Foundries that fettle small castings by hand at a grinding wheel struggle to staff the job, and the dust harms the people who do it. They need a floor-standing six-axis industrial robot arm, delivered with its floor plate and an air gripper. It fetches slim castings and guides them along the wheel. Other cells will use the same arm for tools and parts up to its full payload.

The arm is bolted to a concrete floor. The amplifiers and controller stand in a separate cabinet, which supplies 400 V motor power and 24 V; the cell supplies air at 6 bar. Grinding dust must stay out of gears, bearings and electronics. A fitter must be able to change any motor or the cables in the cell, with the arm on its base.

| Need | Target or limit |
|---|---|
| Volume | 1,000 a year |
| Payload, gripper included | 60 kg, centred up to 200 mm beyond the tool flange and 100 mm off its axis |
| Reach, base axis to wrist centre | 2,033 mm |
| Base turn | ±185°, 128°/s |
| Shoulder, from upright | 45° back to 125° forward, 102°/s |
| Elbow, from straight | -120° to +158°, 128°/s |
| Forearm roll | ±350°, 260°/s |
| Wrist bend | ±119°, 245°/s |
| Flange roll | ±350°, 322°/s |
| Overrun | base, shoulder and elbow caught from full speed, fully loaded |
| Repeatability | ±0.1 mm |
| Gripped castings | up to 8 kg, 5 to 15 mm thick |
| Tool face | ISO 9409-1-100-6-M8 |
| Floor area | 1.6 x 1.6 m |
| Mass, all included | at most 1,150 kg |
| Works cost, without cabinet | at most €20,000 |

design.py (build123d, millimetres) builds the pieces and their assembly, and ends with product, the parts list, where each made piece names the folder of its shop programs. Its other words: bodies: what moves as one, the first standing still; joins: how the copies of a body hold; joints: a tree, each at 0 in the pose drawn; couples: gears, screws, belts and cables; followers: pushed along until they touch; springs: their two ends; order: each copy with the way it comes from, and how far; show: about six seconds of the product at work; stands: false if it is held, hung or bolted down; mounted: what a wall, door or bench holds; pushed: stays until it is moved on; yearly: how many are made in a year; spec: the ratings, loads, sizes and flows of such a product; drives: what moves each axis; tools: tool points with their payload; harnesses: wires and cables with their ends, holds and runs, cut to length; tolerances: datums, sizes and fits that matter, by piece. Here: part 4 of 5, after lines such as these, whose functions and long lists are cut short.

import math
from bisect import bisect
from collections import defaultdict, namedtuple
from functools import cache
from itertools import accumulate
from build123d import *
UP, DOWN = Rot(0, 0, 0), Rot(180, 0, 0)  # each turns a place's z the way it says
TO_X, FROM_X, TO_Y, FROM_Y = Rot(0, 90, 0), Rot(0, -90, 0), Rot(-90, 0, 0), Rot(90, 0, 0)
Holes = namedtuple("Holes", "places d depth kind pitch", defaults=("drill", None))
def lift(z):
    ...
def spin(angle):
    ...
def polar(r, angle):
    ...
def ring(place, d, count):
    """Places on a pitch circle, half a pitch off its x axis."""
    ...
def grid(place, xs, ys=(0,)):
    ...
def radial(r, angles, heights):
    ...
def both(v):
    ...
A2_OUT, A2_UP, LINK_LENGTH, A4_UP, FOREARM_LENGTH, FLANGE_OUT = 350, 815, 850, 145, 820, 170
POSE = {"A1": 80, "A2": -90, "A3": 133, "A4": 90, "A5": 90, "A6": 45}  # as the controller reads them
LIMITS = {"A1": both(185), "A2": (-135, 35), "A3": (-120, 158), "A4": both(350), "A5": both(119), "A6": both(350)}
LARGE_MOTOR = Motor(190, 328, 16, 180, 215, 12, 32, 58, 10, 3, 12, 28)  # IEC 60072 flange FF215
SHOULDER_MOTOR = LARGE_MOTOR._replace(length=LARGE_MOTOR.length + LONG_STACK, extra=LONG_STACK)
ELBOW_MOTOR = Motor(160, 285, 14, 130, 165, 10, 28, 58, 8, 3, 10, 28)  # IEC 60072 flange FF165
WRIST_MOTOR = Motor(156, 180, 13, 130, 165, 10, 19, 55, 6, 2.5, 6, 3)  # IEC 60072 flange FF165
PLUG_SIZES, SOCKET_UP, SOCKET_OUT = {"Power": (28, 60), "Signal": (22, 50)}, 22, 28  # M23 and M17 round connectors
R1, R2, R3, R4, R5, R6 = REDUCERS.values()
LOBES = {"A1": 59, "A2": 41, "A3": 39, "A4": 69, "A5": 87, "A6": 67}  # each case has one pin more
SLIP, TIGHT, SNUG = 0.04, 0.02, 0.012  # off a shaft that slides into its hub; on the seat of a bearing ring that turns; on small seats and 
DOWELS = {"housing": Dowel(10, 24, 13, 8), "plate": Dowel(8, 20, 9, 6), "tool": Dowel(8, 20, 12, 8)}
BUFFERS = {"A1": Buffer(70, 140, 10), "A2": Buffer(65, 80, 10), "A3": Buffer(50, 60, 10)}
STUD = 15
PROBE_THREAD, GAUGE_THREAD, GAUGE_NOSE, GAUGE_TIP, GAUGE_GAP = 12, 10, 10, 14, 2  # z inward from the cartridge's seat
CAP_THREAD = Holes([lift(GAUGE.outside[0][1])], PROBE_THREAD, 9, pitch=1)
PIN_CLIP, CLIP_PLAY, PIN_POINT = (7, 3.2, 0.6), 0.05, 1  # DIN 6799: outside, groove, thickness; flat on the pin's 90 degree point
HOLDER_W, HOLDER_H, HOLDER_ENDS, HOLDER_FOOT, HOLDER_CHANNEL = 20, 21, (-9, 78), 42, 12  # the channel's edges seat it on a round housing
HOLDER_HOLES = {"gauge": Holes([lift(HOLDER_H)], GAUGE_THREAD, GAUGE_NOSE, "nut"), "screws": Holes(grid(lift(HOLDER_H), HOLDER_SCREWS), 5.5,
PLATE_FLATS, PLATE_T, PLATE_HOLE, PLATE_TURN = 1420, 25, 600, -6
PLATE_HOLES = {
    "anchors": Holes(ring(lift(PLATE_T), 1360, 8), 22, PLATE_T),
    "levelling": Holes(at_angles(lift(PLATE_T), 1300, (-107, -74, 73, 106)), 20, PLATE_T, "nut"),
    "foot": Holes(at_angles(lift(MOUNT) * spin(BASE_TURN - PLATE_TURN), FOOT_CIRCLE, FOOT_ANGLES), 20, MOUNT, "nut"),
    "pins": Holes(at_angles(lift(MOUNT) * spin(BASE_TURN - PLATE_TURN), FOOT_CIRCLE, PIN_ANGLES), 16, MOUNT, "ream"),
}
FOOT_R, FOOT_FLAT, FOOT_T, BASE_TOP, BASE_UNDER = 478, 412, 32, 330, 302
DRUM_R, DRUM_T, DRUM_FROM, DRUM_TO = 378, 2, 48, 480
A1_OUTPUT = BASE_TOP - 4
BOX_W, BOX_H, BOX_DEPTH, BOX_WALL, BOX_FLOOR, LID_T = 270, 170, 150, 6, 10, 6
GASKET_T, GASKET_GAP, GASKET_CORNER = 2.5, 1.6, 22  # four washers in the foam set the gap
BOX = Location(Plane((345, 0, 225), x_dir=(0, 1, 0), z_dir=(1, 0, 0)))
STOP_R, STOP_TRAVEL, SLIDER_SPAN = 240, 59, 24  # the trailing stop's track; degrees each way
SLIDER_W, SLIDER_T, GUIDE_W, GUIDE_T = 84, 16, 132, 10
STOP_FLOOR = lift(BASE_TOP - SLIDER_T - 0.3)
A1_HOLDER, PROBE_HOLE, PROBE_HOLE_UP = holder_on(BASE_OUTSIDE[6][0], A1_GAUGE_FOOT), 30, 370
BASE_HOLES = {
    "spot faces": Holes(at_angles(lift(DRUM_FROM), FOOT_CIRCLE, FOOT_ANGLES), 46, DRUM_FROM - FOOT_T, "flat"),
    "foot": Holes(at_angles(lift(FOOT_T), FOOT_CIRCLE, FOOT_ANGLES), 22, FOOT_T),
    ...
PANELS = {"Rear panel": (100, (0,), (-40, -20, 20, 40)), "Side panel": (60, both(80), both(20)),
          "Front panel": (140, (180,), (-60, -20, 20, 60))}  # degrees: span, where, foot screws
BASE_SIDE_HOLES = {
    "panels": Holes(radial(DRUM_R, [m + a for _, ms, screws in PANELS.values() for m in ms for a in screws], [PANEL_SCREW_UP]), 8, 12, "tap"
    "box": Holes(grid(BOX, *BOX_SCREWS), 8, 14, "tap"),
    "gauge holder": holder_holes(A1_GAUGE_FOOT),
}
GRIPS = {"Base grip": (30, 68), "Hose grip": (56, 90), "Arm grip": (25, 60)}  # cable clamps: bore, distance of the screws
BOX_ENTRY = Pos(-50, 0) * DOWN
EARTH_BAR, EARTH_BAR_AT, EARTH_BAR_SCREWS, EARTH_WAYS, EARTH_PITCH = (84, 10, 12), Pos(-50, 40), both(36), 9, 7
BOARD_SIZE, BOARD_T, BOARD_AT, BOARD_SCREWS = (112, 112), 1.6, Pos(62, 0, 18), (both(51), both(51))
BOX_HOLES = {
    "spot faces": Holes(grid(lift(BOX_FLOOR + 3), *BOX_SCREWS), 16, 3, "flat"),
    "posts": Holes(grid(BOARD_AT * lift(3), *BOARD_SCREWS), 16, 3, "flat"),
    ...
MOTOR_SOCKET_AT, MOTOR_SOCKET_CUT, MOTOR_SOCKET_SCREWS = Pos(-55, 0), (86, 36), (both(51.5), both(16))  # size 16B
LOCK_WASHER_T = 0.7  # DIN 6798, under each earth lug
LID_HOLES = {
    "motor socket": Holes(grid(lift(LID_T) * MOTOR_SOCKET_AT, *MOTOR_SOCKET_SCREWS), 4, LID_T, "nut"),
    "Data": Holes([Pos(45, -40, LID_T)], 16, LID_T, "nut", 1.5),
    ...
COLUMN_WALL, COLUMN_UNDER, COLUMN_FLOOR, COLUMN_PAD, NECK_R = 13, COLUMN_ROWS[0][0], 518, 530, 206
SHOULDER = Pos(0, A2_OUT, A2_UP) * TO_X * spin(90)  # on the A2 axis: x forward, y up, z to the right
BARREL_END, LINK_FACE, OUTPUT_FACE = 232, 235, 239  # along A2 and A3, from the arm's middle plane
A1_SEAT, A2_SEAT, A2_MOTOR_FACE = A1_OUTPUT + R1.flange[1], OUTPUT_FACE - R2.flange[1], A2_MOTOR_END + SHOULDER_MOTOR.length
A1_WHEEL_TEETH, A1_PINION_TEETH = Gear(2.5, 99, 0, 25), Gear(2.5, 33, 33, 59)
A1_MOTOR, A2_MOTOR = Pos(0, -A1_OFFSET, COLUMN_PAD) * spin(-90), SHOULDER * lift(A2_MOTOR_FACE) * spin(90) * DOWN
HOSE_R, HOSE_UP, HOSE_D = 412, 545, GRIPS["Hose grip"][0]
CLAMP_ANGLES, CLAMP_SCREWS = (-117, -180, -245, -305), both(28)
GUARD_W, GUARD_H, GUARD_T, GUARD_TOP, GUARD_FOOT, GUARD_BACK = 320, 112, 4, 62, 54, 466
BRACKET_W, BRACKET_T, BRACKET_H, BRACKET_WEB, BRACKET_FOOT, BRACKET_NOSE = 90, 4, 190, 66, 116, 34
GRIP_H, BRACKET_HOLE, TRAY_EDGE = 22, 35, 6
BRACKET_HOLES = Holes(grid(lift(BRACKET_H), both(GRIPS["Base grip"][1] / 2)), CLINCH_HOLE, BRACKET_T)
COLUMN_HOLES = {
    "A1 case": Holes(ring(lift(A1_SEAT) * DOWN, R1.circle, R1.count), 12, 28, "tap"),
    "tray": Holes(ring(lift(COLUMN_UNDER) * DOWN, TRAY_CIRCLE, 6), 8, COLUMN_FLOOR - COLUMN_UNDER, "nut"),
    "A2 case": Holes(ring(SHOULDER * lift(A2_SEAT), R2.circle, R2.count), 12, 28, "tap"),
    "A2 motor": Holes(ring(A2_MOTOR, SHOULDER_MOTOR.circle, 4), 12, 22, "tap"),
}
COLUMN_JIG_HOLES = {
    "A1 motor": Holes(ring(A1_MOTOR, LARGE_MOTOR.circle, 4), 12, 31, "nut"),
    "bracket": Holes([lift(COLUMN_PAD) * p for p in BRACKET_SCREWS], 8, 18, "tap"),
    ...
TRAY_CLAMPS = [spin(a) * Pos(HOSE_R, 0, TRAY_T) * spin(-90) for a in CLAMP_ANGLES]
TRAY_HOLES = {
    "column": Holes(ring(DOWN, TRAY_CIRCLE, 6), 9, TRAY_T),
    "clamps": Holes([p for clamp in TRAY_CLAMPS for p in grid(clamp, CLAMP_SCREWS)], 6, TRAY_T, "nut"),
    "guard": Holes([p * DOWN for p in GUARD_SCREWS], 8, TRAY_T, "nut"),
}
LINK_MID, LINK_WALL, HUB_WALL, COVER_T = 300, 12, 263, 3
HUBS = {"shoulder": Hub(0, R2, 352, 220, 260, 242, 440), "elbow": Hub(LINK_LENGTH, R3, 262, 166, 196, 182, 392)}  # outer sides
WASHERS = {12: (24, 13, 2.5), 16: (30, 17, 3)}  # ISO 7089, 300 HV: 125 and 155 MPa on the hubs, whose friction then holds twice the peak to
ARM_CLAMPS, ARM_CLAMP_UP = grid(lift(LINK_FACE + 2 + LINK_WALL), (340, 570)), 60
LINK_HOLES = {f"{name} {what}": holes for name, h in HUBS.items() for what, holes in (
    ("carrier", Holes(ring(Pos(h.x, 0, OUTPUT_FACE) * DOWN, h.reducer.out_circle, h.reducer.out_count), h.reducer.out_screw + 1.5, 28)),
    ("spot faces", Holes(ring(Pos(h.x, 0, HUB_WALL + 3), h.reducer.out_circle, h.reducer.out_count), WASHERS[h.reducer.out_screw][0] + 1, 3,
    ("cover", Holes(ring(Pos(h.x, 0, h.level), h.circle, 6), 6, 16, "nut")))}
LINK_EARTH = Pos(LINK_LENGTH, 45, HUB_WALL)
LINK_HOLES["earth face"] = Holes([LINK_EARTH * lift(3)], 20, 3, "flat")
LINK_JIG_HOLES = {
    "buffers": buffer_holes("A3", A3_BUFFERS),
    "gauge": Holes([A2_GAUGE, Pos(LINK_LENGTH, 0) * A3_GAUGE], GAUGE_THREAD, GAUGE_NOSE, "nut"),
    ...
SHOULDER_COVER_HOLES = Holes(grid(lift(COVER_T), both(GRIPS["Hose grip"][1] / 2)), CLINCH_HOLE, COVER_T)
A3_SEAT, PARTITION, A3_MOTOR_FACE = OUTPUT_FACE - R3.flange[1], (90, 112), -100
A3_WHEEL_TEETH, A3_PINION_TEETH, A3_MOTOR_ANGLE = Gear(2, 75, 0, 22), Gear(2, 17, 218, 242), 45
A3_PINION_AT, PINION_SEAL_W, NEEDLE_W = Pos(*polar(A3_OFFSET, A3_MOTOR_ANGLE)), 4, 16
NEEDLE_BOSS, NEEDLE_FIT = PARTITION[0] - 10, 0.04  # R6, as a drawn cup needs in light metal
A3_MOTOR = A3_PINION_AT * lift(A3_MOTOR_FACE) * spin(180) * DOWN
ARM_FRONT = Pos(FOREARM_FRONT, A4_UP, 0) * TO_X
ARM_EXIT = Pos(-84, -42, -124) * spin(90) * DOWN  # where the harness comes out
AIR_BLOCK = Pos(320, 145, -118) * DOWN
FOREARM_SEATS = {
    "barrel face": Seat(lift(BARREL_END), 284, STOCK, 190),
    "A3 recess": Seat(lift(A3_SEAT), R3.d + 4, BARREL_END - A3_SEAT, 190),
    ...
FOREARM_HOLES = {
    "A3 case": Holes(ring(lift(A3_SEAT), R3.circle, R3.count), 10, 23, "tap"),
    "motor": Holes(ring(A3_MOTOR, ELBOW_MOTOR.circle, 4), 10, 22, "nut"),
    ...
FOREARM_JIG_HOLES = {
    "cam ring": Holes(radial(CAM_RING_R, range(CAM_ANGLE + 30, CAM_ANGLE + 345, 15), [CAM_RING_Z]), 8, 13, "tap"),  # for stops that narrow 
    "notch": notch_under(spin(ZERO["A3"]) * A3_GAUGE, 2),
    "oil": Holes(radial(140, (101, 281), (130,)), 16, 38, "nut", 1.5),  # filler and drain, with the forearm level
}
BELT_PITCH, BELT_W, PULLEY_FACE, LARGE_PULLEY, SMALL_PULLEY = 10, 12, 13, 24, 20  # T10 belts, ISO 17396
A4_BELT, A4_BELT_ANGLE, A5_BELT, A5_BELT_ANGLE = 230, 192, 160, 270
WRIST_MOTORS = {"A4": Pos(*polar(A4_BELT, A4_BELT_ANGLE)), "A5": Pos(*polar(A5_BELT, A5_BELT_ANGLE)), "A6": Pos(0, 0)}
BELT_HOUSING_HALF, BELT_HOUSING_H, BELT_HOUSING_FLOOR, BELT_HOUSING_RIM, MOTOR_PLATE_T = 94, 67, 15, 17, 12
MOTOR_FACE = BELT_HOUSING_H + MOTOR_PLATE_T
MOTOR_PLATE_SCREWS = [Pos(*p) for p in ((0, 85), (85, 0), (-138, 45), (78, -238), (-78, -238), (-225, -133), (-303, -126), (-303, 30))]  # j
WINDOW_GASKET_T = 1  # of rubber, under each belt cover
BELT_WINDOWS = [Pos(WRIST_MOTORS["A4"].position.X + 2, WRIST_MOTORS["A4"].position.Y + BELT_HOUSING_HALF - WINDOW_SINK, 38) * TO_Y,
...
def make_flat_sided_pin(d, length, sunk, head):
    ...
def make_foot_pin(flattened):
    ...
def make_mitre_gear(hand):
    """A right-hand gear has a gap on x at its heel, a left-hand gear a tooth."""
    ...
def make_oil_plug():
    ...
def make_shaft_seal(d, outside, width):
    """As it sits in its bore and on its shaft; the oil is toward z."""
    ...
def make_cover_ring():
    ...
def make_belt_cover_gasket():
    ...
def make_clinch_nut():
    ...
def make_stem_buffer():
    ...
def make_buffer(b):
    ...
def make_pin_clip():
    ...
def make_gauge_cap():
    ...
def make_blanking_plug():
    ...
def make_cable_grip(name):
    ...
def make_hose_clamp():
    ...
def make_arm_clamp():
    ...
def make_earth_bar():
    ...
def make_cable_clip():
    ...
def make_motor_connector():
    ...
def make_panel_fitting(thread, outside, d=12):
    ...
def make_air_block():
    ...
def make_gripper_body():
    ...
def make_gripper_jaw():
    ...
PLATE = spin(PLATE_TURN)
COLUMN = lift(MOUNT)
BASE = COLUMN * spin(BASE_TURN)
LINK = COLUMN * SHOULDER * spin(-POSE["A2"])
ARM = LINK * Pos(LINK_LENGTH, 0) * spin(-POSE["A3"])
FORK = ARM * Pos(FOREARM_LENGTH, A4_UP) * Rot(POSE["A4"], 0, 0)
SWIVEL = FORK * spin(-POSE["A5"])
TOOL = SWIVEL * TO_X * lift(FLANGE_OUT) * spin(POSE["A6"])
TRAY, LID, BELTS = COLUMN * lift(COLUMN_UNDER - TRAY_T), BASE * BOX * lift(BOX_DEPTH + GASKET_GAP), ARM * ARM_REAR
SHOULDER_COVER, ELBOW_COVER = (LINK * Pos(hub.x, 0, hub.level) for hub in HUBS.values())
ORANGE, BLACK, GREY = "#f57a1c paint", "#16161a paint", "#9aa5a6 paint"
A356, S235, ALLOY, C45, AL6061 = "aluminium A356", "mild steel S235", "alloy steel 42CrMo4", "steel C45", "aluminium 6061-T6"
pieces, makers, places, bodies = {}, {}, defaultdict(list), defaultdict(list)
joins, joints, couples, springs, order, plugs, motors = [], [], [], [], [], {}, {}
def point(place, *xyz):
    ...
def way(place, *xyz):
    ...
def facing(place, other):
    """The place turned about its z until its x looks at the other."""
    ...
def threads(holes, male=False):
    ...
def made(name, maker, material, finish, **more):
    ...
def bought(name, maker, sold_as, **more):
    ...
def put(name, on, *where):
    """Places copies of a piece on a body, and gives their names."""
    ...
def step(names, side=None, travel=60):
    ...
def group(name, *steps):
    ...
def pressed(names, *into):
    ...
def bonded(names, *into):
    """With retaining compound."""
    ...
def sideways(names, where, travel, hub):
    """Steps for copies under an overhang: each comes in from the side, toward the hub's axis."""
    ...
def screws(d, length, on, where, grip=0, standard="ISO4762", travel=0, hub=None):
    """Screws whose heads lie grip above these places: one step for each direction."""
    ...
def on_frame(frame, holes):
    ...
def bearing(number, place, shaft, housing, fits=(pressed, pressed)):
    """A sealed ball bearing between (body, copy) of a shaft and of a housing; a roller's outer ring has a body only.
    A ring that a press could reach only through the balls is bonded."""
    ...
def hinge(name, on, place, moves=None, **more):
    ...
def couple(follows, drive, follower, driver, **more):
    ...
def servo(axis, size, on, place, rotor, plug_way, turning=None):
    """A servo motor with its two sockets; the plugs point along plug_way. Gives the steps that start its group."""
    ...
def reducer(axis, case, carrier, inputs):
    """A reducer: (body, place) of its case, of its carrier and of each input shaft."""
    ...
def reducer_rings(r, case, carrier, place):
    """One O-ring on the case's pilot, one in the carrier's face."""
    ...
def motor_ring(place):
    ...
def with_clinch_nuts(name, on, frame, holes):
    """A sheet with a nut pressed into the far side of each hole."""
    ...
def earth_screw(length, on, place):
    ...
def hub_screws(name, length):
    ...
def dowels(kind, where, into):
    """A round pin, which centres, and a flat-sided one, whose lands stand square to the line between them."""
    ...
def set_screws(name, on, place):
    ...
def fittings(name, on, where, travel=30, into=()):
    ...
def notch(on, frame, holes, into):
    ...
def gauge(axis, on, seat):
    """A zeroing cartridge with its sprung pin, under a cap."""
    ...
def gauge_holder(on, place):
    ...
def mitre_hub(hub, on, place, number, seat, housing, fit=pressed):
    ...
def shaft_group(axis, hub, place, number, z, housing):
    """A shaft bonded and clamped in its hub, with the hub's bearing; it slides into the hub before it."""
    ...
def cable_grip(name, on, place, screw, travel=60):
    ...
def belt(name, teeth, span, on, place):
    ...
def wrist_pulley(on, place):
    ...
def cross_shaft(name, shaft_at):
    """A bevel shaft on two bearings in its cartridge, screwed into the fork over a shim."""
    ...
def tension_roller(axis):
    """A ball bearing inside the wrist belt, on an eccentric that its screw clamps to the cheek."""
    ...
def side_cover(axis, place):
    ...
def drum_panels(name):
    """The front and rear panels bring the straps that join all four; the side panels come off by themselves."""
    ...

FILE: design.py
for name, maker, material, finish in (
        ("Floor plate", make_floor_plate, S235, "#dedee0 paint"), ("Base frame", make_base_frame, "ductile iron", ORANGE),
        ("Rear panel", make_rear_panel, S235, BLACK), ("Side panel", make_side_panel, S235, BLACK), ("Front panel", make_front_panel, S235, BLACK),
        ("Seam strap", make_seam_strap, S235, BLACK), ("Connector box", make_connector_box, A356, BLACK), ("Box lid", make_box_lid, S235, BLACK),
        ("Lid gasket", make_lid_gasket, "foam", "black rubber"), ("Resolver board", make_resolver_board, "FR4", "green plastic"),
        ("A1 guide tube", make_a1_guide_tube, C45, "blackened steel"), ("Trailing stop", make_trailing_stop, ALLOY, "blackened steel"),
        ("Stop guide", make_stop_guide, "structural steel S355", "zinc steel"), ("Column", make_column, A356, ORANGE),
        ("Hose tray", make_hose_tray, "aluminium 5052-H32", ORANGE), ("Hose guard", make_hose_guard, S235, GREY),
        ("Cable bracket", make_cable_bracket, S235, BLACK), ("A1 wheel", make_a1_wheel, ALLOY, "steel"), ("A1 pinion", make_a1_pinion, ALLOY, "steel"),
        ("A2 pinion", make_a2_pinion, ALLOY, "steel"), ("Link arm", make_link_arm, A356, ORANGE), ("Shoulder cover", make_shoulder_cover, S235, ORANGE),
        ("Elbow cover", make_elbow_cover, S235, ORANGE), ("A3 guide tube", make_a3_guide_tube, C45, "blackened steel"), ("Forearm", make_forearm, A356, ORANGE),
        ("A3 wheel", make_a3_wheel, ALLOY, "steel"), ("A3 pinion", make_a3_pinion, "case-hardening steel 16MnCr5", "steel"),
        ("Belt housing", make_belt_housing, A356, ORANGE), ("Motor plate", make_motor_plate, S235, ORANGE), ("Motor pulley", make_motor_pulley, "aluminium 7075-T6", "aluminium"),
        ("A4 pulley", make_a4_pulley, "aluminium 7075-T6", "aluminium"), ("A5 pulley", make_a5_pulley, "aluminium 7075-T6", "aluminium"),
        ("Coupling", make_coupling, C45, "steel"), ("A4 shaft", make_a4_shaft, C45, "steel"), ("A5 shaft", make_a5_shaft, C45, "steel"),
        ("A6 shaft", make_a6_shaft, "hardened shaft steel", "steel"), ("Wrist housing", make_wrist_housing, A356, ORANGE), ("Fork", make_fork, A356, ORANGE),
        ("Side cover", make_side_cover, A356, ORANGE), ("Swivel", make_swivel, A356, ORANGE), ("Bearing cartridge", make_bearing_cartridge, C45, "steel"),
        ("Bevel shaft", make_bevel_shaft, ALLOY, "steel"), ("Large bevel", make_large_bevel, ALLOY, "steel"), ("Small bevel", make_small_bevel, ALLOY, "steel"),
        ("Wrist pulley", make_wrist_pulley, "aluminium 7075-T6", "aluminium"), ("Pulley disc", make_pulley_disc, S235, "zinc steel"),
        ("Bearing retainer", make_bearing_retainer, S235, "zinc steel"), ("Tool flange", make_tool_flange, ALLOY, "blackened steel"),
        ("Gripper adapter", make_gripper_adapter, AL6061, "aluminium"), ("Finger", make_finger, "aluminium 7075-T6", "#6f6264 paint"),
        ("Bearing spacer", make_bearing_spacer, C45, "steel"), ("Roller eccentric", make_roller_eccentric, C45, "blackened steel"),
        ("Long motor pulley", make_long_motor_pulley, "aluminium 7075-T6", "aluminium"), ("Belt cover", make_belt_cover, S235, ORANGE),
        ("Cartridge shim", make_cartridge_shim, "steel DC01", "steel"), ("Gauge holder", make_gauge_holder, AL6061, ORANGE),
        ("Zeroing pin", make_zeroing_pin, "stainless steel 420", "steel"), ("Zeroing notch", make_zeroing_notch, "stainless steel 420", "steel"),
        ("Zeroing spring", make_zeroing_spring, "stainless steel 304", "steel")):
    made(name, maker, material, finish)
made("Zeroing cartridge", make_zeroing_cartridge, C45, "zinc steel",
     threads=threads(Holes([lift(GAUGE_NOSE)], GAUGE_THREAD, 7), True) + threads(CAP_THREAD, True))
for name, table in (("Gauge holder", HOLDER_HOLES), ("Link arm", LINK_JIG_HOLES), ("Fork", FORK_JIG_HOLES)):
    pieces[name]["threads"] = threads(table["gauge"])

bought("Anchor rod", (make_pin, 20, 64), "resin anchor rod M20, the end above the floor", material="steel", finish="blackened steel", threads=threads(Holes([lift(64)], 20, 64), True))
bought("Anchor nut", (make_anchor_nut,), "ISO4032 M20", finish="blackened steel")
bought("Washer M20", (sleeve, 37, 21, 0, 3), "ISO7089 M20", finish="blackened steel")
bought("Washer M10", (sleeve, 20, 10.5, 0, 2), "ISO7089 M10", finish="blackened steel")
bought("Washer M6", (sleeve, 12, 6.4, 0, GASKET_GAP), "ISO7089 M6")
bought("Roller washer", (sleeve, 18, 6.4, 0, 1.6), "large washer ISO7093 M6, 18 x 1.6", material="steel", finish="zinc steel")
bought("Clinch nut", (make_clinch_nut,), "CLINCH M6")
bought("Pinion washer", (sleeve, 40, 13, 0, PINION_WASHER_T), f"shaft end washer 13 x 40 x {PINION_WASHER_T}", material="hardened steel", finish="steel")
for d, (outside, hole, thick) in WASHERS.items():
    bought(f"Washer M{d}", (sleeve, outside, hole, 0, thick), f"ISO7089 M{d}")
bought("Earth lock washer", (sleeve, 11, 6.4, 0, LOCK_WASHER_T), "serrated lock washer, form A, 6.4 x 11", material="steel", finish="zinc steel")
bought("Foot pin", (make_foot_pin, False), "locating pin 16, round, with a cone", material="hardened steel", finish="steel")
bought("Flat-sided foot pin", (make_foot_pin, True), "locating pin 16, flat-sided, with a cone", material="hardened steel", finish="steel")
for name, (d, length, *_) in (("Housing pin", DOWELS["housing"]), ("Plate pin", DOWELS["plate"])):
    bought(name, (make_pin, d + SNUG, length), f"ISO2338 {d}x{length}")
for name, dowel in zip(("Flat-sided housing pin", "Flat-sided plate pin", "Tool pin"), DOWELS.values()):
    bought(name, (make_flat_sided_pin, *dowel), f"ground dowel pin {dowel.d} m6 x {dowel.length}, with a diamond head {dowel.head} f7", material="hardened steel", finish="steel")
bought("Oil plug", (make_oil_plug,), "magnetic screw plug DIN906 M16x1.5", material="steel", finish="zinc steel", threads=threads(Holes([lift(-1)], 16, 10, pitch=1.5), True))
bought("A1 seal", (make_shaft_seal, 90, 110, 12), "rotary shaft seal 90 x 110 x 12, type A, FKM", material="rubber FKM", finish="black rubber", grams=80)
bought("A3 seal", (make_shaft_seal, 60, 80, 8), "rotary shaft seal 60 x 80 x 8, type A, FKM", material="rubber FKM", finish="black rubber", grams=39)
bought("Needle bearing", (sleeve, 47, 40.05, 0, NEEDLE_W), "drawn cup needle bearing HK4016, 40 x 47 x 16", material="steel", finish="steel", grams=39)
bought("Pinion seal", (make_shaft_seal, 40, 47, PINION_SEAL_W), "rotary shaft seal 40 x 47 x 4, type G, FKM", material="rubber FKM", finish="black rubber", grams=3)
bought("Shaft needle bearing", (sleeve, SHAFT_NEEDLES[0], SHAFT_NEEDLES[1] + SLIP, 0, SHAFT_NEEDLES[2]),
       "drawn cup needle bearing HK1516-2RS, 15 x 21 x 16, sealed and greased", material="steel", finish="steel", grams=15)
for name, hand in (("Right", 1), ("Left", -1)):
    bought(f"{name} mitre gear", (make_mitre_gear, hand), f"spiral mitre gear, module {MITRE_MODULE}, {MITRE_TEETH} teeth, {name.lower()} hand, case-hardened and ground",
           material="hardened steel", finish="steel", grams=110)
bought("Gear shim", (sleeve, 42, MITRE_BORE + 0.2, 0, SHIM_T), "shim ring DIN988 30 x 42, 0.5 thick or as measured", material="steel", finish="steel")
bought("Pin clip", (make_pin_clip,), f"DIN6799 {PIN_CLIP[1]}")
bought("Gauge cap", (make_gauge_cap,), "screw-on protective cap M12x1", material="PA6", finish="grey plastic", threads=threads(CAP_THREAD))
bought("Blanking plug", (make_blanking_plug,), f"rubber blanking plug for a hole of {PROBE_HOLE}", material="rubber NBR", finish="black rubber", grams=7)
for axis, b in BUFFERS.items():
    bought(f"{axis} buffer", (make_buffer, b), f"polyurethane stop buffer {b.d} x {b.length}, 90 Shore A, stud M{b.stud}", material="rubber", finish="black rubber",
           grams=round(b.d ** 2 * b.length / 900), threads=threads(Holes([UP], b.stud, STUD), True))
bought("Cover ring", (make_cover_ring,), "O-ring 245 x 2, laid in its groove", material="rubber NBR", finish="black rubber", grams=3)
bought("Belt cover gasket", (make_belt_cover_gasket,), f"flat rubber gasket 116 x 46 x {WINDOW_GASKET_T}, cut to drawing", material="rubber NBR", finish="black rubber", grams=3)
bought("Stem buffer", (make_stem_buffer,), "push-in rubber bumper 20 x 4, for a hole of 8", material="rubber NBR", finish="black rubber", grams=2)
bought("Cable bush", (sleeve, 25.5, 22, 0, 28), "rubber cable sleeve grommet 22 x 28, for a hole of 25", material="rubber NBR", finish="black rubber", grams=5)
bought("Hose clamp", (make_hose_clamp,), "hinged conduit holder, 56 across", material="aluminium", finish="#3a3a40 paint", grams=110)
bought("Arm clamp", (make_arm_clamp,), f"hinged cable clamp {GRIPS['Arm grip'][0]} on a stand-off M8", material="PA6", finish="black plastic", grams=30,
       threads=threads(Holes([DOWN], 8, 16)))
bought("Earth bar", (make_earth_bar,), f"brass earth terminal bar, {EARTH_WAYS} ways", material="brass", finish="brass", grams=75)
bought("Cable clip", (make_cable_clip,), f"rubber-lined cable clip {CLIP_BORE}", material="steel", finish="black rubber", grams=16)
for name, (hole, _) in GRIPS.items():
    bought(name, (make_cable_grip, name), f"split flange cable clamp {hole}", material="PA6", finish="black plastic", grams=hole)
for name, (d, length) in PLUG_SIZES.items():
    bought(f"{name} socket", (make_angled_socket, d), f"angled socket M{d - 5}, rotatable", material="zinc", finish="#34343a paint", grams=4 * d,
           threads=threads(Holes([UP], 16, 8, pitch=1.5), True) + threads(Holes([Pos(SOCKET_OUT, 0, SOCKET_UP) * TO_X], d - 5, 10, pitch=1), True))
    bought(f"{name} plug", (make_plug, d, length), f"cable plug M{d - 5}", material="zinc", finish="chrome", grams=4 * d, threads=threads(Holes([UP], d - 5, 10, pitch=1)))
bought("Motor connector", (make_motor_connector,), "heavy-duty bulkhead connector 16B, 40 contacts 16 A, 500 V", material="aluminium", finish="grey paint", grams=230)
bought("Data socket", (make_panel_fitting, 16, 18), "panel socket M12, 4 pins", material="brass", finish="chrome", grams=25, threads=threads(Holes([UP], 16, 12, pitch=1.5), True))
bought("Probe socket", (make_panel_fitting, 12, 14, 8), "panel socket M8, 4 pins", material="brass", finish="chrome", grams=12, threads=threads(Holes([UP], 12, 12, pitch=1), True))
bought("Air inlet", (make_panel_fitting, 14, 20), "push-in bulkhead fitting, 8 mm tube", material="brass", finish="chrome", grams=24, threads=threads(Holes([UP], 14, 12, pitch=1), True))
bought("Air block", (make_air_block,), "twin push-in union block, 8 mm tube", material="PA6", finish="black plastic", grams=45)
GRIPPER_NAME = "pneumatic parallel gripper 120, air cylinder with rack and pinion, 2 x 10 mm, 1200 N at 6 bar"
bought("Gripper body", (make_gripper_body,), GRIPPER_NAME, material="aluminium", finish="#8b8688 paint", grams=3600)
bought("Gripper jaw", (make_gripper_jaw,), GRIPPER_NAME, material="steel", finish="steel", grams=200)

# ---------------------------------------------------------------- the six axes
AXES = {"A1": ("base", "column", COLUMN * lift(A1_SEAT) * DOWN), "A2": ("column", "link", LINK * lift(A2_SEAT) * DOWN),
        "A3": ("link", "forearm", ARM * lift(A3_SEAT) * DOWN), "A4": ("forearm", "fork", FORK * Pos(A4_OUTPUT - 30, 0) * TO_X),
        "A5": ("fork", "swivel", FORK * DOWN), "A6": ("swivel", "flange", TOOL * lift(-50))}
for axis, (on, moves, place) in AXES.items():
    hinge(axis, on, place, moves, range=[limit - POSE[axis] for limit in LIMITS[axis]])

# ---------------------------------------------------------------- A1: reducer into the column, both onto the base frame, all onto the plate
plate = put("Floor plate", "base", PLATE)
a1_motor, a1_case = COLUMN * A1_MOTOR, COLUMN * lift(A1_OUTPUT)
a1_input, a1_rotor = facing(a1_case, a1_motor), facing(a1_motor, a1_case) * spin(180 / A1_PINION_TEETH.teeth)
a1_wheel = a1_input * lift(INPUTS["A1"][1] - 3)
a1_reducer = group(
    "A1 reducer", step(reducer("A1", ("column", a1_case), ("base", BASE * lift(A1_OUTPUT)), [("A1 input", a1_input)])),
    *reducer_rings(R1, "column", "base", a1_case), step(put("A1 wheel", "A1 input", a1_wheel), UP), *screws(6, 20, "A1 input", on_frame(a1_wheel, WHEEL_HOLES["A1"])))
column = group(
    "column", step(put("Column", "column", COLUMN)), *[notch("column", COLUMN, COLUMN_JIG_HOLES[f"{axis} notch"], "Column-1") for axis in ("A1", "A2")],
    step(a1_reducer, DOWN, 200), *screws(12, 55, "column", on_frame(COLUMN, COLUMN_HOLES["A1 case"]), 30),
    *fittings("Oil plug", "column", [p for name in ("A1 filler", "A2 filler", "A2 drain") for p in on_frame(COLUMN, COLUMN_JIG_HOLES[name])]),
    *[s for axis in ("A1", "A2") for s in fittings(f"{axis} buffer", "column", on_frame(COLUMN, COLUMN_JIG_HOLES[f"{axis} buffers"]))],
    step(pressed(put("Cable bush", "column", on_frame(COLUMN, COLUMN_JIG_HOLES["cable way"])[0] * lift(-42)), "Column-1"), FROM_X),
    step(put("Hose tray", "column", TRAY), DOWN, 200), *screws(8, 30, "column", on_frame(TRAY, TRAY_HOLES["column"])))

pedestal = group(
    "pedestal", step(put("Base frame", "base", BASE)), step(pressed(put("A1 guide tube", "base", BASE), "Base frame-1"), UP),
    step(put("Trailing stop", "trailing stop", BASE * STOP_FLOOR), UP),
    step(put("Stop guide", "base", BASE * lift(BASE_TOP)), UP), *screws(10, 25, "base", on_frame(BASE, BASE_HOLES["guide"]), GUIDE_T, "ISO7380"),
    *fittings("Oil plug", "base", on_frame(BASE, BASE_HOLES["drain"])),
    step(column, UP, 250), *screws(16, 45, "base", on_frame(BASE, BASE_HOLES["carrier"])),
    step(pressed(put("A1 seal", "column", COLUMN * lift(COLUMN_PAD) * DOWN), "Column-1"), UP, 500),
    *gauge_holder("base", BASE * A1_HOLDER), *gauge("A1", "base", BASE * A1_HOLDER * lift(HOLDER_H)))
anchors, feet = on_frame(PLATE, PLATE_HOLES["anchors"]), on_frame(BASE, BASE_HOLES["foot"])
order += [step(plate), step(put("Anchor rod", "base", *[p * lift(-PLATE_T) for p in anchors]), UP), step(put("Washer M20", "base", *anchors), UP),
          step(put("Anchor nut", "base", *[p * lift(3) for p in anchors]), UP),
          *[fittings(name, "base", [p], into=plate)[0] for name, p in zip(("Foot pin", "Flat-sided foot pin"), on_frame(PLATE, PLATE_HOLES["pins"]))],
          step(pedestal, UP, 100), *sideways(put("Washer M20", "base", *feet), feet, 30, BASE), *screws(20, 55, "base", feet, 3, "ISO4017", hub=BASE)]
pinion_end = a1_rotor * DOWN * lift(A1_PINION_TEETH.end)
order += [step(group("A1 motor", *servo("A1", "Large", "column", a1_motor, a1_rotor, (-1, 0, 0)), motor_ring(a1_motor), step(put("A1 pinion", "A1 rotor", a1_rotor * DOWN), DOWN),
                     step(put("Pinion washer", "A1 rotor", pinion_end), DOWN), *screws(LARGE_MOTOR.thread, 30, "A1 rotor", [pinion_end], PINION_WASHER_T)), UP, 600),
          *screws(12, 40, "column", on_frame(COLUMN, COLUMN_JIG_HOLES["A1 motor"]), LARGE_MOTOR.flange)]
hinge("A1 input", "column", a1_input * lift(60))
hinge("A1 rotor", "column", a1_rotor)
couple("A1 input", "A1", "A1 reducer input-1", "A1 reducer carrier-1", ratio=-LOBES["A1"], unit=True)
couple("A1 rotor", "A1 input", "A1 pinion-1", "A1 wheel-1", ratio=-A1_WHEEL_TEETH.teeth / A1_PINION_TEETH.teeth)
hinge("trailing stop", "base", BASE * STOP_FLOOR, range=list(both(STOP_TRAVEL)))

# ---------------------------------------------------------------- A2: reducer, motor, link arm
a2_motor, a2_case, a2_carrier = COLUMN * A2_MOTOR, COLUMN * SHOULDER * lift(OUTPUT_FACE) * DOWN, LINK * lift(OUTPUT_FACE) * DOWN
cranks = {f"A2 crank {k + 1}": facing(p, a2_carrier) for k, p in enumerate(ring(a2_carrier, 2 * CRANK_R, 3))}
a2_rotor = facing(a2_motor, cranks["A2 crank 1"]) * spin(180 / A2_PINION_TEETH.teeth)
order += [step(group("A2 reducer", step(reducer("A2", ("column", a2_case), ("link", a2_carrier), list(cranks.items()))),
                     *reducer_rings(R2, "column", "link", a2_case)), LINK, 350),
          *screws(12, 55, "column", on_frame(COLUMN, COLUMN_HOLES["A2 case"]), 30)]
link = group(  # each clamp goes in through the nearer hub
    "link", step(put("Link arm", "link", LINK)),
    *[{"put": put("Arm clamp", "link", LINK * p), "path": [way(LINK, 0, 0, 25), way(LINK, hub.x - p.position.X, 0, 0), way(LINK, 0, 0, 300)]}
      for p, hub in zip(ARM_CLAMPS, HUBS.values())],
    *screws(8, 25, "link", on_frame(LINK, LINK_JIG_HOLES["clamps"]), standard="ISO7380"))
order += [step(group("A2 motor", *servo("A2", "Shoulder", "column", a2_motor, a2_rotor, (0, -1, 0)), motor_ring(a2_motor),
                     step(put("A2 pinion", "A2 rotor", a2_rotor * DOWN), LINK),
                     *screws(SHOULDER_MOTOR.thread, 130, "A2 rotor", on_frame(a2_rotor * DOWN, A2_PINION_HOLE))), a2_motor, 600),
          *screws(12, 35, "column", on_frame(COLUMN, COLUMN_HOLES["A2 motor"]), SHOULDER_MOTOR.flange),
          step(link, LINK, 400), *hub_screws("shoulder", 50),
          step(pressed(put("A3 guide tube", "link", LINK * Pos(LINK_LENGTH, 0)), "Link arm-1"), LINK * DOWN),
          *fittings("A3 buffer", "link", on_frame(LINK, LINK_JIG_HOLES["buffers"])), *screws(12, 16, "link", on_frame(LINK, LINK_JIG_HOLES["sling"]))]
A2_PINS = LOBES["A2"] + 1
hinge("A2 rotor", "link", a2_rotor)  # it runs in its motor on the column; its angle is counted from the carrier of the cranks
for k, (name, place) in enumerate(cranks.items()):
    hinge(name, "link", place * lift(80))
    couple(name, "A2", f"A2 reducer input-{k + 1}", "A2 reducer carrier-1", ratio=-A2_PINS, unit=True)
couple("A2 rotor", "A2 crank 1", "A2 pinion-1", "A2 reducer input-1", ratio=-CRANK_TEETH.teeth / A2_PINION_TEETH.teeth)

# ---------------------------------------------------------------- A3: the forearm with its reducer onto the link arm
a3_motor, a3_case = ARM * A3_MOTOR, ARM * lift(OUTPUT_FACE) * DOWN
a3_input, a3_rotor = facing(a3_case, a3_motor), facing(a3_motor, a3_case) * spin(180 / A3_PINION_TEETH.teeth)
a3_wheel = a3_input * lift(INPUTS["A3"][1] - 3)
a3_reducer = group(
    "A3 reducer", step(reducer("A3", ("forearm", a3_case), ("link", LINK * Pos(LINK_LENGTH, 0, OUTPUT_FACE) * DOWN), [("A3 input", a3_input)])),
    *reducer_rings(R3, "forearm", "link", a3_case), step(put("A3 wheel", "A3 input", a3_wheel), a3_wheel),
    *screws(6, 20, "A3 input", on_frame(a3_wheel, WHEEL_HOLES["A3"])))
a3_drive = group("A3 motor", *servo("A3", "Elbow", "forearm", a3_motor, a3_rotor, way(ARM, 0, 1, 0)),
                 step(put("A3 pinion", "A3 rotor", a3_rotor * DOWN), ARM), *set_screws("A3 pinion", "A3 rotor", a3_rotor * DOWN))
forearm = group(
    "forearm", step(put("Forearm", "forearm", ARM)), step(pressed(put("A3 seal", "forearm", ARM * FOREARM_SEATS["seal seat"].place), "Forearm-1"), ARM, 150),
    step(pressed(put("Needle bearing", "forearm", ARM * A3_PINION_AT * lift(NEEDLE_BOSS + PINION_SEAL_W)), "Forearm-1"), a3_motor, 240),
    step(pressed(put("Pinion seal", "forearm", ARM * A3_PINION_AT * lift(NEEDLE_BOSS)), "Forearm-1"), a3_motor, 240),
    step(a3_reducer, ARM, 130), *screws(10, 40, "forearm", on_frame(ARM, FOREARM_HOLES["A3 case"]), 20),
    step(a3_drive, a3_motor, 280), *screws(10, 35, "forearm", on_frame(ARM, FOREARM_HOLES["motor"]), ELBOW_MOTOR.flange),
    notch("forearm", ARM, FOREARM_JIG_HOLES["notch"], "Forearm-1"),
    *fittings("Oil plug", "forearm", on_frame(ARM, FOREARM_JIG_HOLES["oil"])))
order += [step(forearm, a3_motor, 200), *hub_screws("elbow", 45),
          *[s for axis, seat in zip(("A2", "A3"), on_frame(LINK, LINK_JIG_HOLES["gauge"])) for s in gauge(axis, "link", seat)]]
hinge("A3 input", "forearm", a3_input * lift(50))
hinge("A3 rotor", "forearm", a3_rotor)
couple("A3 input", "A3", "A3 reducer input-1", "A3 reducer carrier-1", ratio=LOBES["A3"], unit=True)
couple("A3 rotor", "A3 input", "A3 pinion-1", "A3 wheel-1", ratio=-A3_WHEEL_TEETH.teeth / A3_PINION_TEETH.teeth)

# ---------------------------------------------------------------- the wrist, built on a bench from the fork outward
nose, housing = SWIVEL * TO_X, ARM * ARM_FRONT
a4_pulley, a5_pulley, a6_coupling = BELTS * spin(A4_BELT_ANGLE), BELTS * spin(A5_BELT_ANGLE), BELTS * spin(90)
a4_input, a5_input, a6_input = a4_pulley * lift(-WRIST_CENTRE - A4_OUTPUT), FORK * lift(A5_OUTPUT), nose * lift(A6_OUTPUT) * DOWN
swivel = group(
    "swivel", step(put("Swivel", "swivel", SWIVEL)), *fittings("Oil plug", "swivel", on_frame(SWIVEL, SWIVEL_HOLES["grease"])),
    *[notch("swivel", SWIVEL, SWIVEL_HOLES[f"{axis} notch"], "Swivel-1") for axis in ("A5", "A6")],
    step(mitre_hub("Large bevel", "A6 input", nose * spin(180), "6008", SWIVEL * SWIVEL_SEATS["bearing seat"].place, ("swivel", "Swivel-1")), nose, 120),
    step(put("Bearing retainer", "swivel", SWIVEL * SWIVEL_SEATS["A6 pilot"].place), nose, 80),
    *screws(5, 12, "swivel", on_frame(SWIVEL, SWIVEL_HOLES["retainer"]), RETAINER[2]),
    step(reducer("A6", ("swivel", a6_input), ("flange", TOOL * lift(A6_OUTPUT - FLANGE_OUT) * DOWN), [("A6 input", a6_input)]), nose, 120),
    *screws(5, 20, "swivel", on_frame(SWIVEL, SWIVEL_HOLES["A6 case"]), 10),
    step(put("Tool flange", "flange", TOOL), TOOL), *screws(8, 16, "flange", on_frame(TOOL, TOOL_FLANGE_HOLES["carrier"])),
    notch("flange", TOOL, FLANGE_NOTCH, "Tool flange-1"),
    step(bearing("6813", SWIVEL * SWIVEL_SEATS["support seat"].place, ("fork", "Bearing cartridge-3"), ("swivel", "Swivel-1"), (bonded, pressed)), SWIVEL * DOWN))
a4_housing = group(
    "wrist housing", step(put("Wrist housing", "forearm", housing)),
    step(reducer("A4", ("forearm", housing * lift(HOUSING_SEAT + R4.flange[0]) * DOWN), ("fork", FORK * FORK_END), [("A4 shaft", a4_input)]), BELTS, 180),
    *screws(6, 25, "forearm", ring(housing * lift(HOUSING_SEAT) * DOWN, R4.circle, R4.count), 12))
spindles = {"A5 cross shaft": FORK * CARTRIDGES["A5 cross shaft"], "A6 cross shaft": FORK * CARTRIDGES["A6 cross shaft"], "A6 axle": SWIVEL * DOWN, "A5 input": FORK}
pulley_steps = [wrist_pulley(name, place) for name, place in spindles.items()]
a5_hub = FORK * Pos(A5_APEX, 0) * FROM_X
a5_gear = group("A5 hub", step(mitre_hub("Large bevel", "A5 shaft", a5_hub, "6008", FORK * FORK_SEATS["large bearing seat"].place, ("fork", "Fork-1"))),
                step(pressed(put("Shaft needle bearing", "A5 shaft", a5_hub * lift(BEVEL_FRONT)), "Large bevel-2"), a5_hub * DOWN))
wrist = group(
    "wrist", step(put("Fork", "fork", FORK)),
    *fittings("Stem buffer", "fork", on_frame(FORK, FORK_JIG_HOLES["buffers"]), into=["Fork-1"]), notch("fork", FORK, FORK_JIG_HOLES["notch"], "Fork-1"),
    step(mitre_hub("Small bevel", "A6 shaft", FORK * Pos(A6_APEX, 0) * TO_X * spin(180), "6005", FORK * FORK_SEATS["small bearing seat"].place, ("fork", "Fork-1"), bonded),
         BELTS, 200),
    step(a5_gear, BELTS, 100),
    step(a4_housing, BELTS), *screws(8, 80, "fork", on_frame(FORK, FORK_HOLES["carrier"]), R4.length - R4.sunk),
    step(swivel, FORK * TO_X, 220),
    step(reducer("A5", ("fork", a5_input), ("swivel", SWIVEL * lift(A5_OUTPUT)), [("A5 input", a5_input)]), FORK),
    *screws(5, 16, "fork", on_frame(FORK, FORK_HOLES["A5 case"]), 4.5), *screws(6, 45, "swivel", on_frame(SWIVEL, SWIVEL_HOLES["carrier"]), R5.length - R5.sunk),
    *[s for name in CARTRIDGES for s in cross_shaft(name, spindles[name])], *[steps[0] for steps in pulley_steps],
    belt("A5 wrist belt", SMALL_PULLEY, -A5_APEX, "fork", spindles["A5 cross shaft"] * lift(WRIST_PULLEY.outside[1][1])),
    belt("A6 wrist belt", SMALL_PULLEY, -A6_APEX, "fork", spindles["A6 cross shaft"] * lift(WRIST_PULLEY.outside[1][1])),
    *[s for steps in pulley_steps for s in steps[1:]], *tension_roller("A5"), *tension_roller("A6"),
    side_cover("A5", FORK), side_cover("A6", FORK * DOWN), *screws(5, 20, "fork", on_frame(FORK, FORK_HOLES["covers"]), 10),
    *fittings("Oil plug", "fork", on_frame(FORK, FORK_JIG_HOLES["grease"])), *gauge("A5", "fork", FORK * A5_GAUGE))
order += [step(wrist, housing), *screws(8, 30, "forearm", on_frame(ARM, FOREARM_HOLES["wrist"]), 14, hub=housing),
          *gauge_holder("forearm", housing * A4_HOLDER), *gauge("A4", "forearm", housing * A4_HOLDER * lift(HOLDER_H))]

# ---------------------------------------------------------------- drive shafts, belts and the three wrist motors
cable_clip = BELTS * lift(MOTOR_FACE) * MOTOR_PLATE_SCREWS[CLIP_SCREW]
order += [dowels("housing", on_frame(ARM, FOREARM_HOLES["pins"]), "Forearm-1"), step(put("Belt housing", "forearm", BELTS), BELTS),
          *screws(10, 25, "forearm", on_frame(BELTS, BELT_HOUSING_HOLES["forearm"])),
          shaft_group("A4", "A4 pulley", a4_pulley, "6912", A4_PULLEY.outside[0][1], ("forearm", "Belt housing-1")),
          belt("A4 belt", LARGE_PULLEY, A4_BELT, "forearm", a4_pulley * lift(A4_PULLEY.outside[-2][1])),
          shaft_group("A5", "A5 pulley", a5_pulley, "6809", A4_PULLEY.inside[1][1], ("A4 shaft", "A4 pulley-1")),
          belt("A5 belt", LARGE_PULLEY, A5_BELT, "forearm", a5_pulley * lift(A5_PULLEY.outside[-2][1])),
          shaft_group("A6", "Coupling", a6_coupling, "6806", A5_PULLEY.inside[1][1], ("A5 shaft", "A5 pulley-1")),
          dowels("plate", on_frame(BELTS, BELT_HOUSING_HOLES["plate pins"]), "Belt housing-1"),
          step(put("Motor plate", "forearm", BELTS * lift(BELT_HOUSING_H)), BELTS),
          step(put("Cable clip", "forearm", cable_clip), BELTS),
          *screws(8, 30, "forearm", [p * lift(CLIP_T * (k == CLIP_SCREW)) for k, p in enumerate(on_frame(BELTS, BELT_HOUSING_HOLES["plate"]))], MOTOR_PLATE_T)]
for axis, sockets_at, plug_way, pulley, belt_angle in (("A4", 270, (-1, 0, 0), "Long motor pulley", A4_BELT_ANGLE), ("A5", 180, (0, -1, 0), "Motor pulley", A5_BELT_ANGLE),
                                                       ("A6", 180, (0, 1, 0), None, 90)):
    seat = BELTS * lift(MOTOR_FACE) * WRIST_MOTORS[axis]
    rotor, corners, turning = seat * spin(belt_angle), ring(seat * lift(WRIST_MOTOR.flange), WRIST_MOTOR.circle, 4), f"{axis} rotor" if pulley else "A6 shaft"
    steps = servo(axis, "Wrist", "forearm", seat * spin(sockets_at), rotor, way(BELTS, *plug_way), turning)
    if pulley:  # the keyed shaft of A6 only slides into its coupling
        steps += step(put(pulley, turning, rotor * DOWN), housing), *set_screws(pulley, turning, rotor * DOWN)
        hinge(turning, "forearm", rotor)
    order += [step(group(f"{axis} motor", *steps), BELTS, 280), step(put("Washer M10", "forearm", *corners), BELTS, 30), *screws(10, 25, "forearm", corners, 2)]
order += [*fittings("Belt cover gasket", "forearm", [BELTS * p for p in BELT_WINDOWS]),
          *fittings("Belt cover", "forearm", [BELTS * p * lift(WINDOW_GASKET_T) for p in BELT_WINDOWS]),
          *screws(5, 12, "forearm", on_frame(BELTS, BELT_HOUSING_HOLES["covers"]), WINDOW_GASKET_T + COVER_T, "ISO7380")]
hinge("A4 shaft", "forearm", BELTS)
hinge("A5 shaft", "fork", FORK * FORK_END)
hinge("A6 shaft", "fork", FORK * FORK_SEATS["small bearing seat"].place * DOWN)
hinge("A6 input", "swivel", nose * lift(55))
for name, place in spindles.items():
    hinge(name, "swivel" if name == "A6 axle" else "fork", place * lift(60))
couple("A4 shaft", "A4", "A4 reducer input-1", "A4 reducer carrier-1", ratio=LOBES["A4"], unit=True)
couple("A4 rotor", "A4 shaft", "Long motor pulley-1", "A4 pulley-1", belt="A4 belt-1")
couple("A5 input", "A5", "A5 reducer input-1", "A5 reducer carrier-1", ratio=LOBES["A5"], unit=True)
couple("A5 cross shaft", "A5 input", "Wrist pulley-1", "Wrist pulley-4", belt="A5 wrist belt-1")
couple("A5 roller", "A5 input", "Bearing 6204 outer-1", "Wrist pulley-4", belt="A5 wrist belt-1")
couple("A5 shaft", "A5 cross shaft", "Left mitre gear-2", "Right mitre gear-1", ratio=-1)
couple("A5 rotor", "A5 shaft", "Motor pulley-1", "A5 pulley-1", belt="A5 belt-1")
couple("A6 input", "A6", "A6 reducer input-1", "A6 reducer carrier-1", ratio=-LOBES["A6"], unit=True)
couple("A6 axle", "A6 input", "Right mitre gear-3", "Left mitre gear-1", ratio=-1)
couple("A6 cross shaft", "A6 axle", "Wrist pulley-2", "Wrist pulley-3", belt="A6 wrist belt-1")
couple("A6 roller", "A6 axle", "Bearing 6204 outer-2", "Wrist pulley-3", belt="A6 wrist belt-1")
couple("A6 shaft", "A6 cross shaft", "Left mitre gear-3", "Right mitre gear-2", ratio=-1)

# ---------------------------------------------------------------- gripper
gripper = TOOL * lift(ADAPTER_T)
jaws = {name: gripper * spin(a) * Pos(JAW_GAP, 0, GRIPPER_LENGTH) for name, a in (("jaw", 0), ("second jaw", 180))}
tool_pin = TOOL * Pos(TOOL_CIRCLE / 2, 0, DOWELS["tool"].sunk) * DOWN * spin(90)  # the spigot centres the adapter; the pin's lands only keep it from turning
order += [step(put("Gripper adapter", "flange", TOOL), TOOL), step(pressed(put("Tool pin", "flange", tool_pin), "Gripper adapter-1"), TOOL),
          *screws(8, 20, "flange", on_frame(TOOL, ADAPTER_HOLES["flange"])),
          step(put("Gripper body", "flange", gripper) + [put("Gripper jaw", *jaw)[0] for jaw in jaws.items()], TOOL),
          *screws(8, 25, "flange", on_frame(TOOL, ADAPTER_HOLES["gripper"]), 10)]
for name, place in jaws.items():
    order += [step(put("Finger", name, place * lift(0.5)), TOOL), *screws(8, 30, name, on_frame(place * lift(0.5), FINGER_HOLES), JAW_SIZE[0], "ISO7380")]
    joints.append({"name": name, "type": "slide", "on": "flange", "moves": name, "at": point(place), "axis": way(place, 1, 0, 0), "range": [-JAW_GAP, JAW_STROKE - JAW_GAP]})
couple("second jaw", "jaw", "Gripper jaw-2", "Gripper jaw-1", ratio=1, unit=True)

# ---------------------------------------------------------------- cable holders, drum, connector box and covers
base_grip, hose_grip, arm_grip = COLUMN * lift(COLUMN_PAD + BRACKET_H), SHOULDER_COVER * lift(COVER_T), ARM * ARM_EXIT
box, board, lid_face, foot_grip = BASE * BOX, BASE * BOX * BOARD_AT, LID * lift(LID_T), BASE * BOX * BOX_ENTRY * DOWN * lift(BOX_FLOOR)
order += [step(with_clinch_nuts("Cable bracket", "column", COLUMN * lift(COLUMN_PAD), BRACKET_HOLES), UP, 500),
          *screws(8, 20, "column", on_frame(COLUMN, COLUMN_JIG_HOLES["bracket"]), BRACKET_T, travel=500),
          *[step(put("Hose clamp", "column", TRAY * clamp), clamp * TO_Y, 200) for clamp in TRAY_CLAMPS], *screws(6, 16, "column", on_frame(TRAY, TRAY_HOLES["clamps"]), 4, hub=TRAY),
          step(with_clinch_nuts("Shoulder cover", "link", SHOULDER_COVER, SHOULDER_COVER_HOLES), LINK, 150),
          *screws(6, 16, "link", on_frame(LINK, LINK_HOLES["shoulder cover"]), COVER_T),
          *cable_grip("Hose grip", "link", hose_grip, 16), *cable_grip("Arm grip", "forearm", arm_grip, 16),
          step(put("Air block", "forearm", ARM * AIR_BLOCK), arm_grip), *screws(6, 16, "forearm", on_frame(ARM, FOREARM_HOLES["block"]), 6)]
order += [*drum_panels("Front panel"), *drum_panels("Rear panel"),
          *fittings("Blanking plug", "base", [BASE * p for p in radial(DRUM_R + DRUM_T, PANELS["Front panel"][1], (PROBE_HOLE_UP,))], into=["Front panel-1"])]

pieces["Button screw M8x12"]["finish"] = pieces["Hexagon bolt M20x55"]["finish"] = "blackened steel"
pieces["Button screw M8x10"]["finish"] = "zinc steel"
lid_earth, link_earth, earth_bar = on_frame(LID, LID_HOLES["earth"])[0], LINK * LINK_EARTH * spin(-90), box * EARTH_BAR_AT * lift(BOX_FLOOR)
earths = {"lid earth": (lid_earth, earth_screw(8, "base", lid_earth)), "link earth": (link_earth, earth_screw(12, "link", link_earth))}
order += [*earths["link earth"][1], step(put("Connector box", "base", box), box, 150),
          *screws(8, 20, "base", on_frame(box, BOX_HOLES["spot faces"]), -3),
          step(put("Resolver board", "base", board), box, 150), *screws(3, 8, "base", grid(board, *BOARD_SCREWS), BOARD_T),
          *fittings("Earth bar", "base", [earth_bar], 150), *screws(5, 20, "base", grid(earth_bar, EARTH_BAR_SCREWS), EARTH_BAR[2]),
          *[step([plug], end, 20) for _, plug, end in plugs.values()]]
# The harness is laid here, by hand through the base's windows and the open box; then its two clamps on A1 are closed round it.
# The clamp in the box is packed with sealing putty and bedded in it, which is not drawn.
order += [*cable_grip("Base grip", "column", base_grip, 16, 500), *cable_grip("Base grip", "base", foot_grip, 16, 150), *drum_panels("Side panel"),
          step(put("Lid gasket", "base", box * lift(BOX_DEPTH + (GASKET_GAP - GASKET_T) / 2)), LID),  # at its free thickness, into both faces
          step(put("Washer M6", "base", *on_frame(box, BOX_HOLES["lid"])), LID),
          step(group("lid", step(put("Box lid", "base", LID)), step(put("Motor connector", "base", lid_face * MOTOR_SOCKET_AT), LID),
                     *screws(4, 10, "base", on_frame(LID, LID_HOLES["motor socket"]), 4), *earths["lid earth"][1],
                     *[fittings(f"{name} socket", "base", on_frame(LID, LID_HOLES[name]))[0] for name in ("Data", "Probe")],
                     *fittings("Air inlet", "base", on_frame(LID, LID_HOLES["air"]))), LID),
          *screws(6, 20, "base", on_frame(box, BOX_HOLES["lid"]), GASKET_GAP + LID_T),
          step(put("Elbow cover", "link", ELBOW_COVER), LINK, 150), *screws(6, 16, "link", on_frame(LINK, LINK_HOLES["elbow cover"]), COVER_T),
          step(put("Hose guard", "column", TRAY), FROM_Y, 100), *screws(8, 16, "column", on_frame(TRAY, TRAY_HOLES["guard"]), GUARD_T)]

# Rails, all from the cabinet:
#   400 V three-phase from six servo amplifiers: 13.5 A to A1, 15.5 A to A2, 7 A to A3, 3.5 A to each wrist motor; motor connector, single cores to each motor.
#     Each amplifier trips above its motor's current and gives twice as much for seconds; the mains fuses are in the cabinet.
#   Earth from the connector's leading contact to the bar in the box, and so to the base; from there to the lid, to the link arm,
#     and to each motor's case, and so to column and forearm.
#   24 V, 1 A to each brake, beside its motor's cores. A brake closes when this fails.
#   24 V, 0.25 A to the resolver board through the data socket and a 0.5 A fuse; the board makes 5 V and 3.3 V.
#   Air, 6 bar, from the cell's valve to the gripper: one hose opens, one shuts.
# Each resolver and winding sensor has four screened pairs to J1..J6 of the board, which earths the screens; the zeroing probe has a socket of its own.
# Emergency stop, cell door and enabling switch act in the cabinet, on two channels: they cut the amplifiers and the brakes' rail.
# Through A1 and A3 the cores lie loose, and are clamped untwisted at mid travel: 185 degrees on 0.6 m and 139 on 0.33 m of the axis,
# or 310 and 420 degrees a metre. The thickest core bears 800, a PTFE core 640, a resolver cable 450.
MOTOR_WIRES = {"A1": (4, 13.5), "A2": (4, 15.5), "A3": (1.5, 7), "A4": (0.75, 3.5), "A5": (0.75, 3.5), "A6": (0.75, 3.5)}  # mm2, amperes
PTFE_CORES = "U2", "V2", "W2"  # the A2 phases run warmest in the bundle, and their M23 plug takes no thicker core
BRAKE_WIRE, EARTH_WIRE = 0.5, 4
TOOL_HOSES = {"open": 2660, "shut": 2570}


def single_core(net, start, end, size, colour, *amps):
    kind = "PTFE" if net in PTFE_CORES else "flex"
    return [net, start, end, f"{size} mm2 {kind} 600 V {colour}", *amps]


def led(frame, *spots):
    return [point(frame, *spot) for spot in spots]


def end_at(on, by, place, **more):
    return {"on": on, "by": by, "at": point(place), "out": way(place), **more}


def hold(by, place, **more):
    return {"by": by, "at": point(place), "along": way(place), **more}


ends = {"motors": end_at("Box lid-1", "heavy-duty 40", lid_face * MOTOR_SOCKET_AT * DOWN * lift(14), drawn="Motor connector-1", amps=16,
                         fitted_in_place=True, after="@lid"),
        "bar": end_at("Earth bar-1", "ferrule", earth_bar * lift(EARTH_BAR[2]), row=way(earth_bar, 1, 0, 0), pitch=EARTH_PITCH),
        **{name: end_at(steps[-1]["put"][0], "ring M6", place * lift(LOCK_WASHER_T) * FROM_X, row=way(place)) for name, (place, steps) in earths.items()}}
holds = {"box": {"at": point(foot_grip, -2, 0, 62), "along": way(foot_grip * DOWN)},
         "foot": hold("Base grip-2", foot_grip * lift(GRIP_H / 2) * DOWN, after="Base grip-2"), "neck": hold("Base grip-1", base_grip * lift(GRIP_H / 2), after="Base grip-1"),
         **{f"link {k + 1}": hold(f"Arm clamp-{k + 1}", LINK * clamp * lift(ARM_CLAMP_UP) * TO_X) for k, clamp in enumerate(ARM_CLAMPS)},
         "conduit": {"at": point(COLUMN, -50, -HOSE_R, HOSE_UP), "along": [-1, 0, 0]},
         **{f"clamp {k + 1}": hold(f"Hose clamp-{k + 1}", TRAY * clamp * lift(HOSE_UP - COLUMN_UNDER) * TO_X) for k, clamp in enumerate(TRAY_CLAMPS)},
         "shoulder": hold("Hose grip-1", hose_grip * lift(GRIP_H / 2) * DOWN), "elbow": hold("Arm grip-1", arm_grip * lift(GRIP_H / 2)),
         "clip": hold("Cable clip-1", cable_clip * Pos(0, -CLIP_REACH, CLIP_W / 2))}
runs = [["motors", 72, "box", 51, "foot"], ["box", 135, "lid earth"], ["bar", 145, *led(box, (-50, 48, 80), (-50, 32, 108)), "box"],
        ["foot", 1160, *led(BASE, (280, -50, 210), (200, -45, 130), (130, -30, 45), (55, -10, 28), (5, 0, 75), (0, 0, 140), (0, 0, 330), (0, 0, 520)), "neck"],
        {"via": ["neck", 815, *led(COLUMN, (20, 0, 790), (85, -15, 812), (150, -70, 745), (155, -140, 650), (140, -220, 575), (110, -320, 556), (40, -400, 548)), "conduit"],
         "cover": "braid"},
        *({"via": via, "cover": "conduit 42"} for via in (
            ["conduit", 146, "clamp 1"],
            *([f"clamp {k + 1}", round(math.radians(a - b) * HOSE_R) + 2, *led(COLUMN, (*polar(HOSE_R, (a + b) / 2), HOSE_UP)), f"clamp {k + 2}"]
              for k, (a, b) in enumerate(zip(CLAMP_ANGLES, CLAMP_ANGLES[1:]))),
            ["clamp 4", 1000, *led(COLUMN, (420, 200, 545), (610, 170, 590), (700, 260, 720), (610, 345, 810)), "shoulder"])),  # the loop for A2
        {"via": ["shoulder", 440, *led(LINK, (25, 0, 365), (110, 0, 320)), "link 1", 232, "link 2"], "cover": "braid"},
        {"via": ["link 2", 815, *led(LINK, (700, 0, 340), (795, 0, 356), (LINK_LENGTH - 2, 0, 305), (LINK_LENGTH, 0, 250)),
                 *led(ARM, (0, 0, 100), (0, 0, 20), (-20, -10, -25), (-70, -35, -65)), "elbow"], "cover": "braid"},
        ["link 2", 320, *led(LINK, (680, 30, 305), (780, 45, 295)), "link earth"],
        {"via": ["elbow", 215, *led(ARM, (-110, -35, -205)), "clip"], "cover": "braid"}]
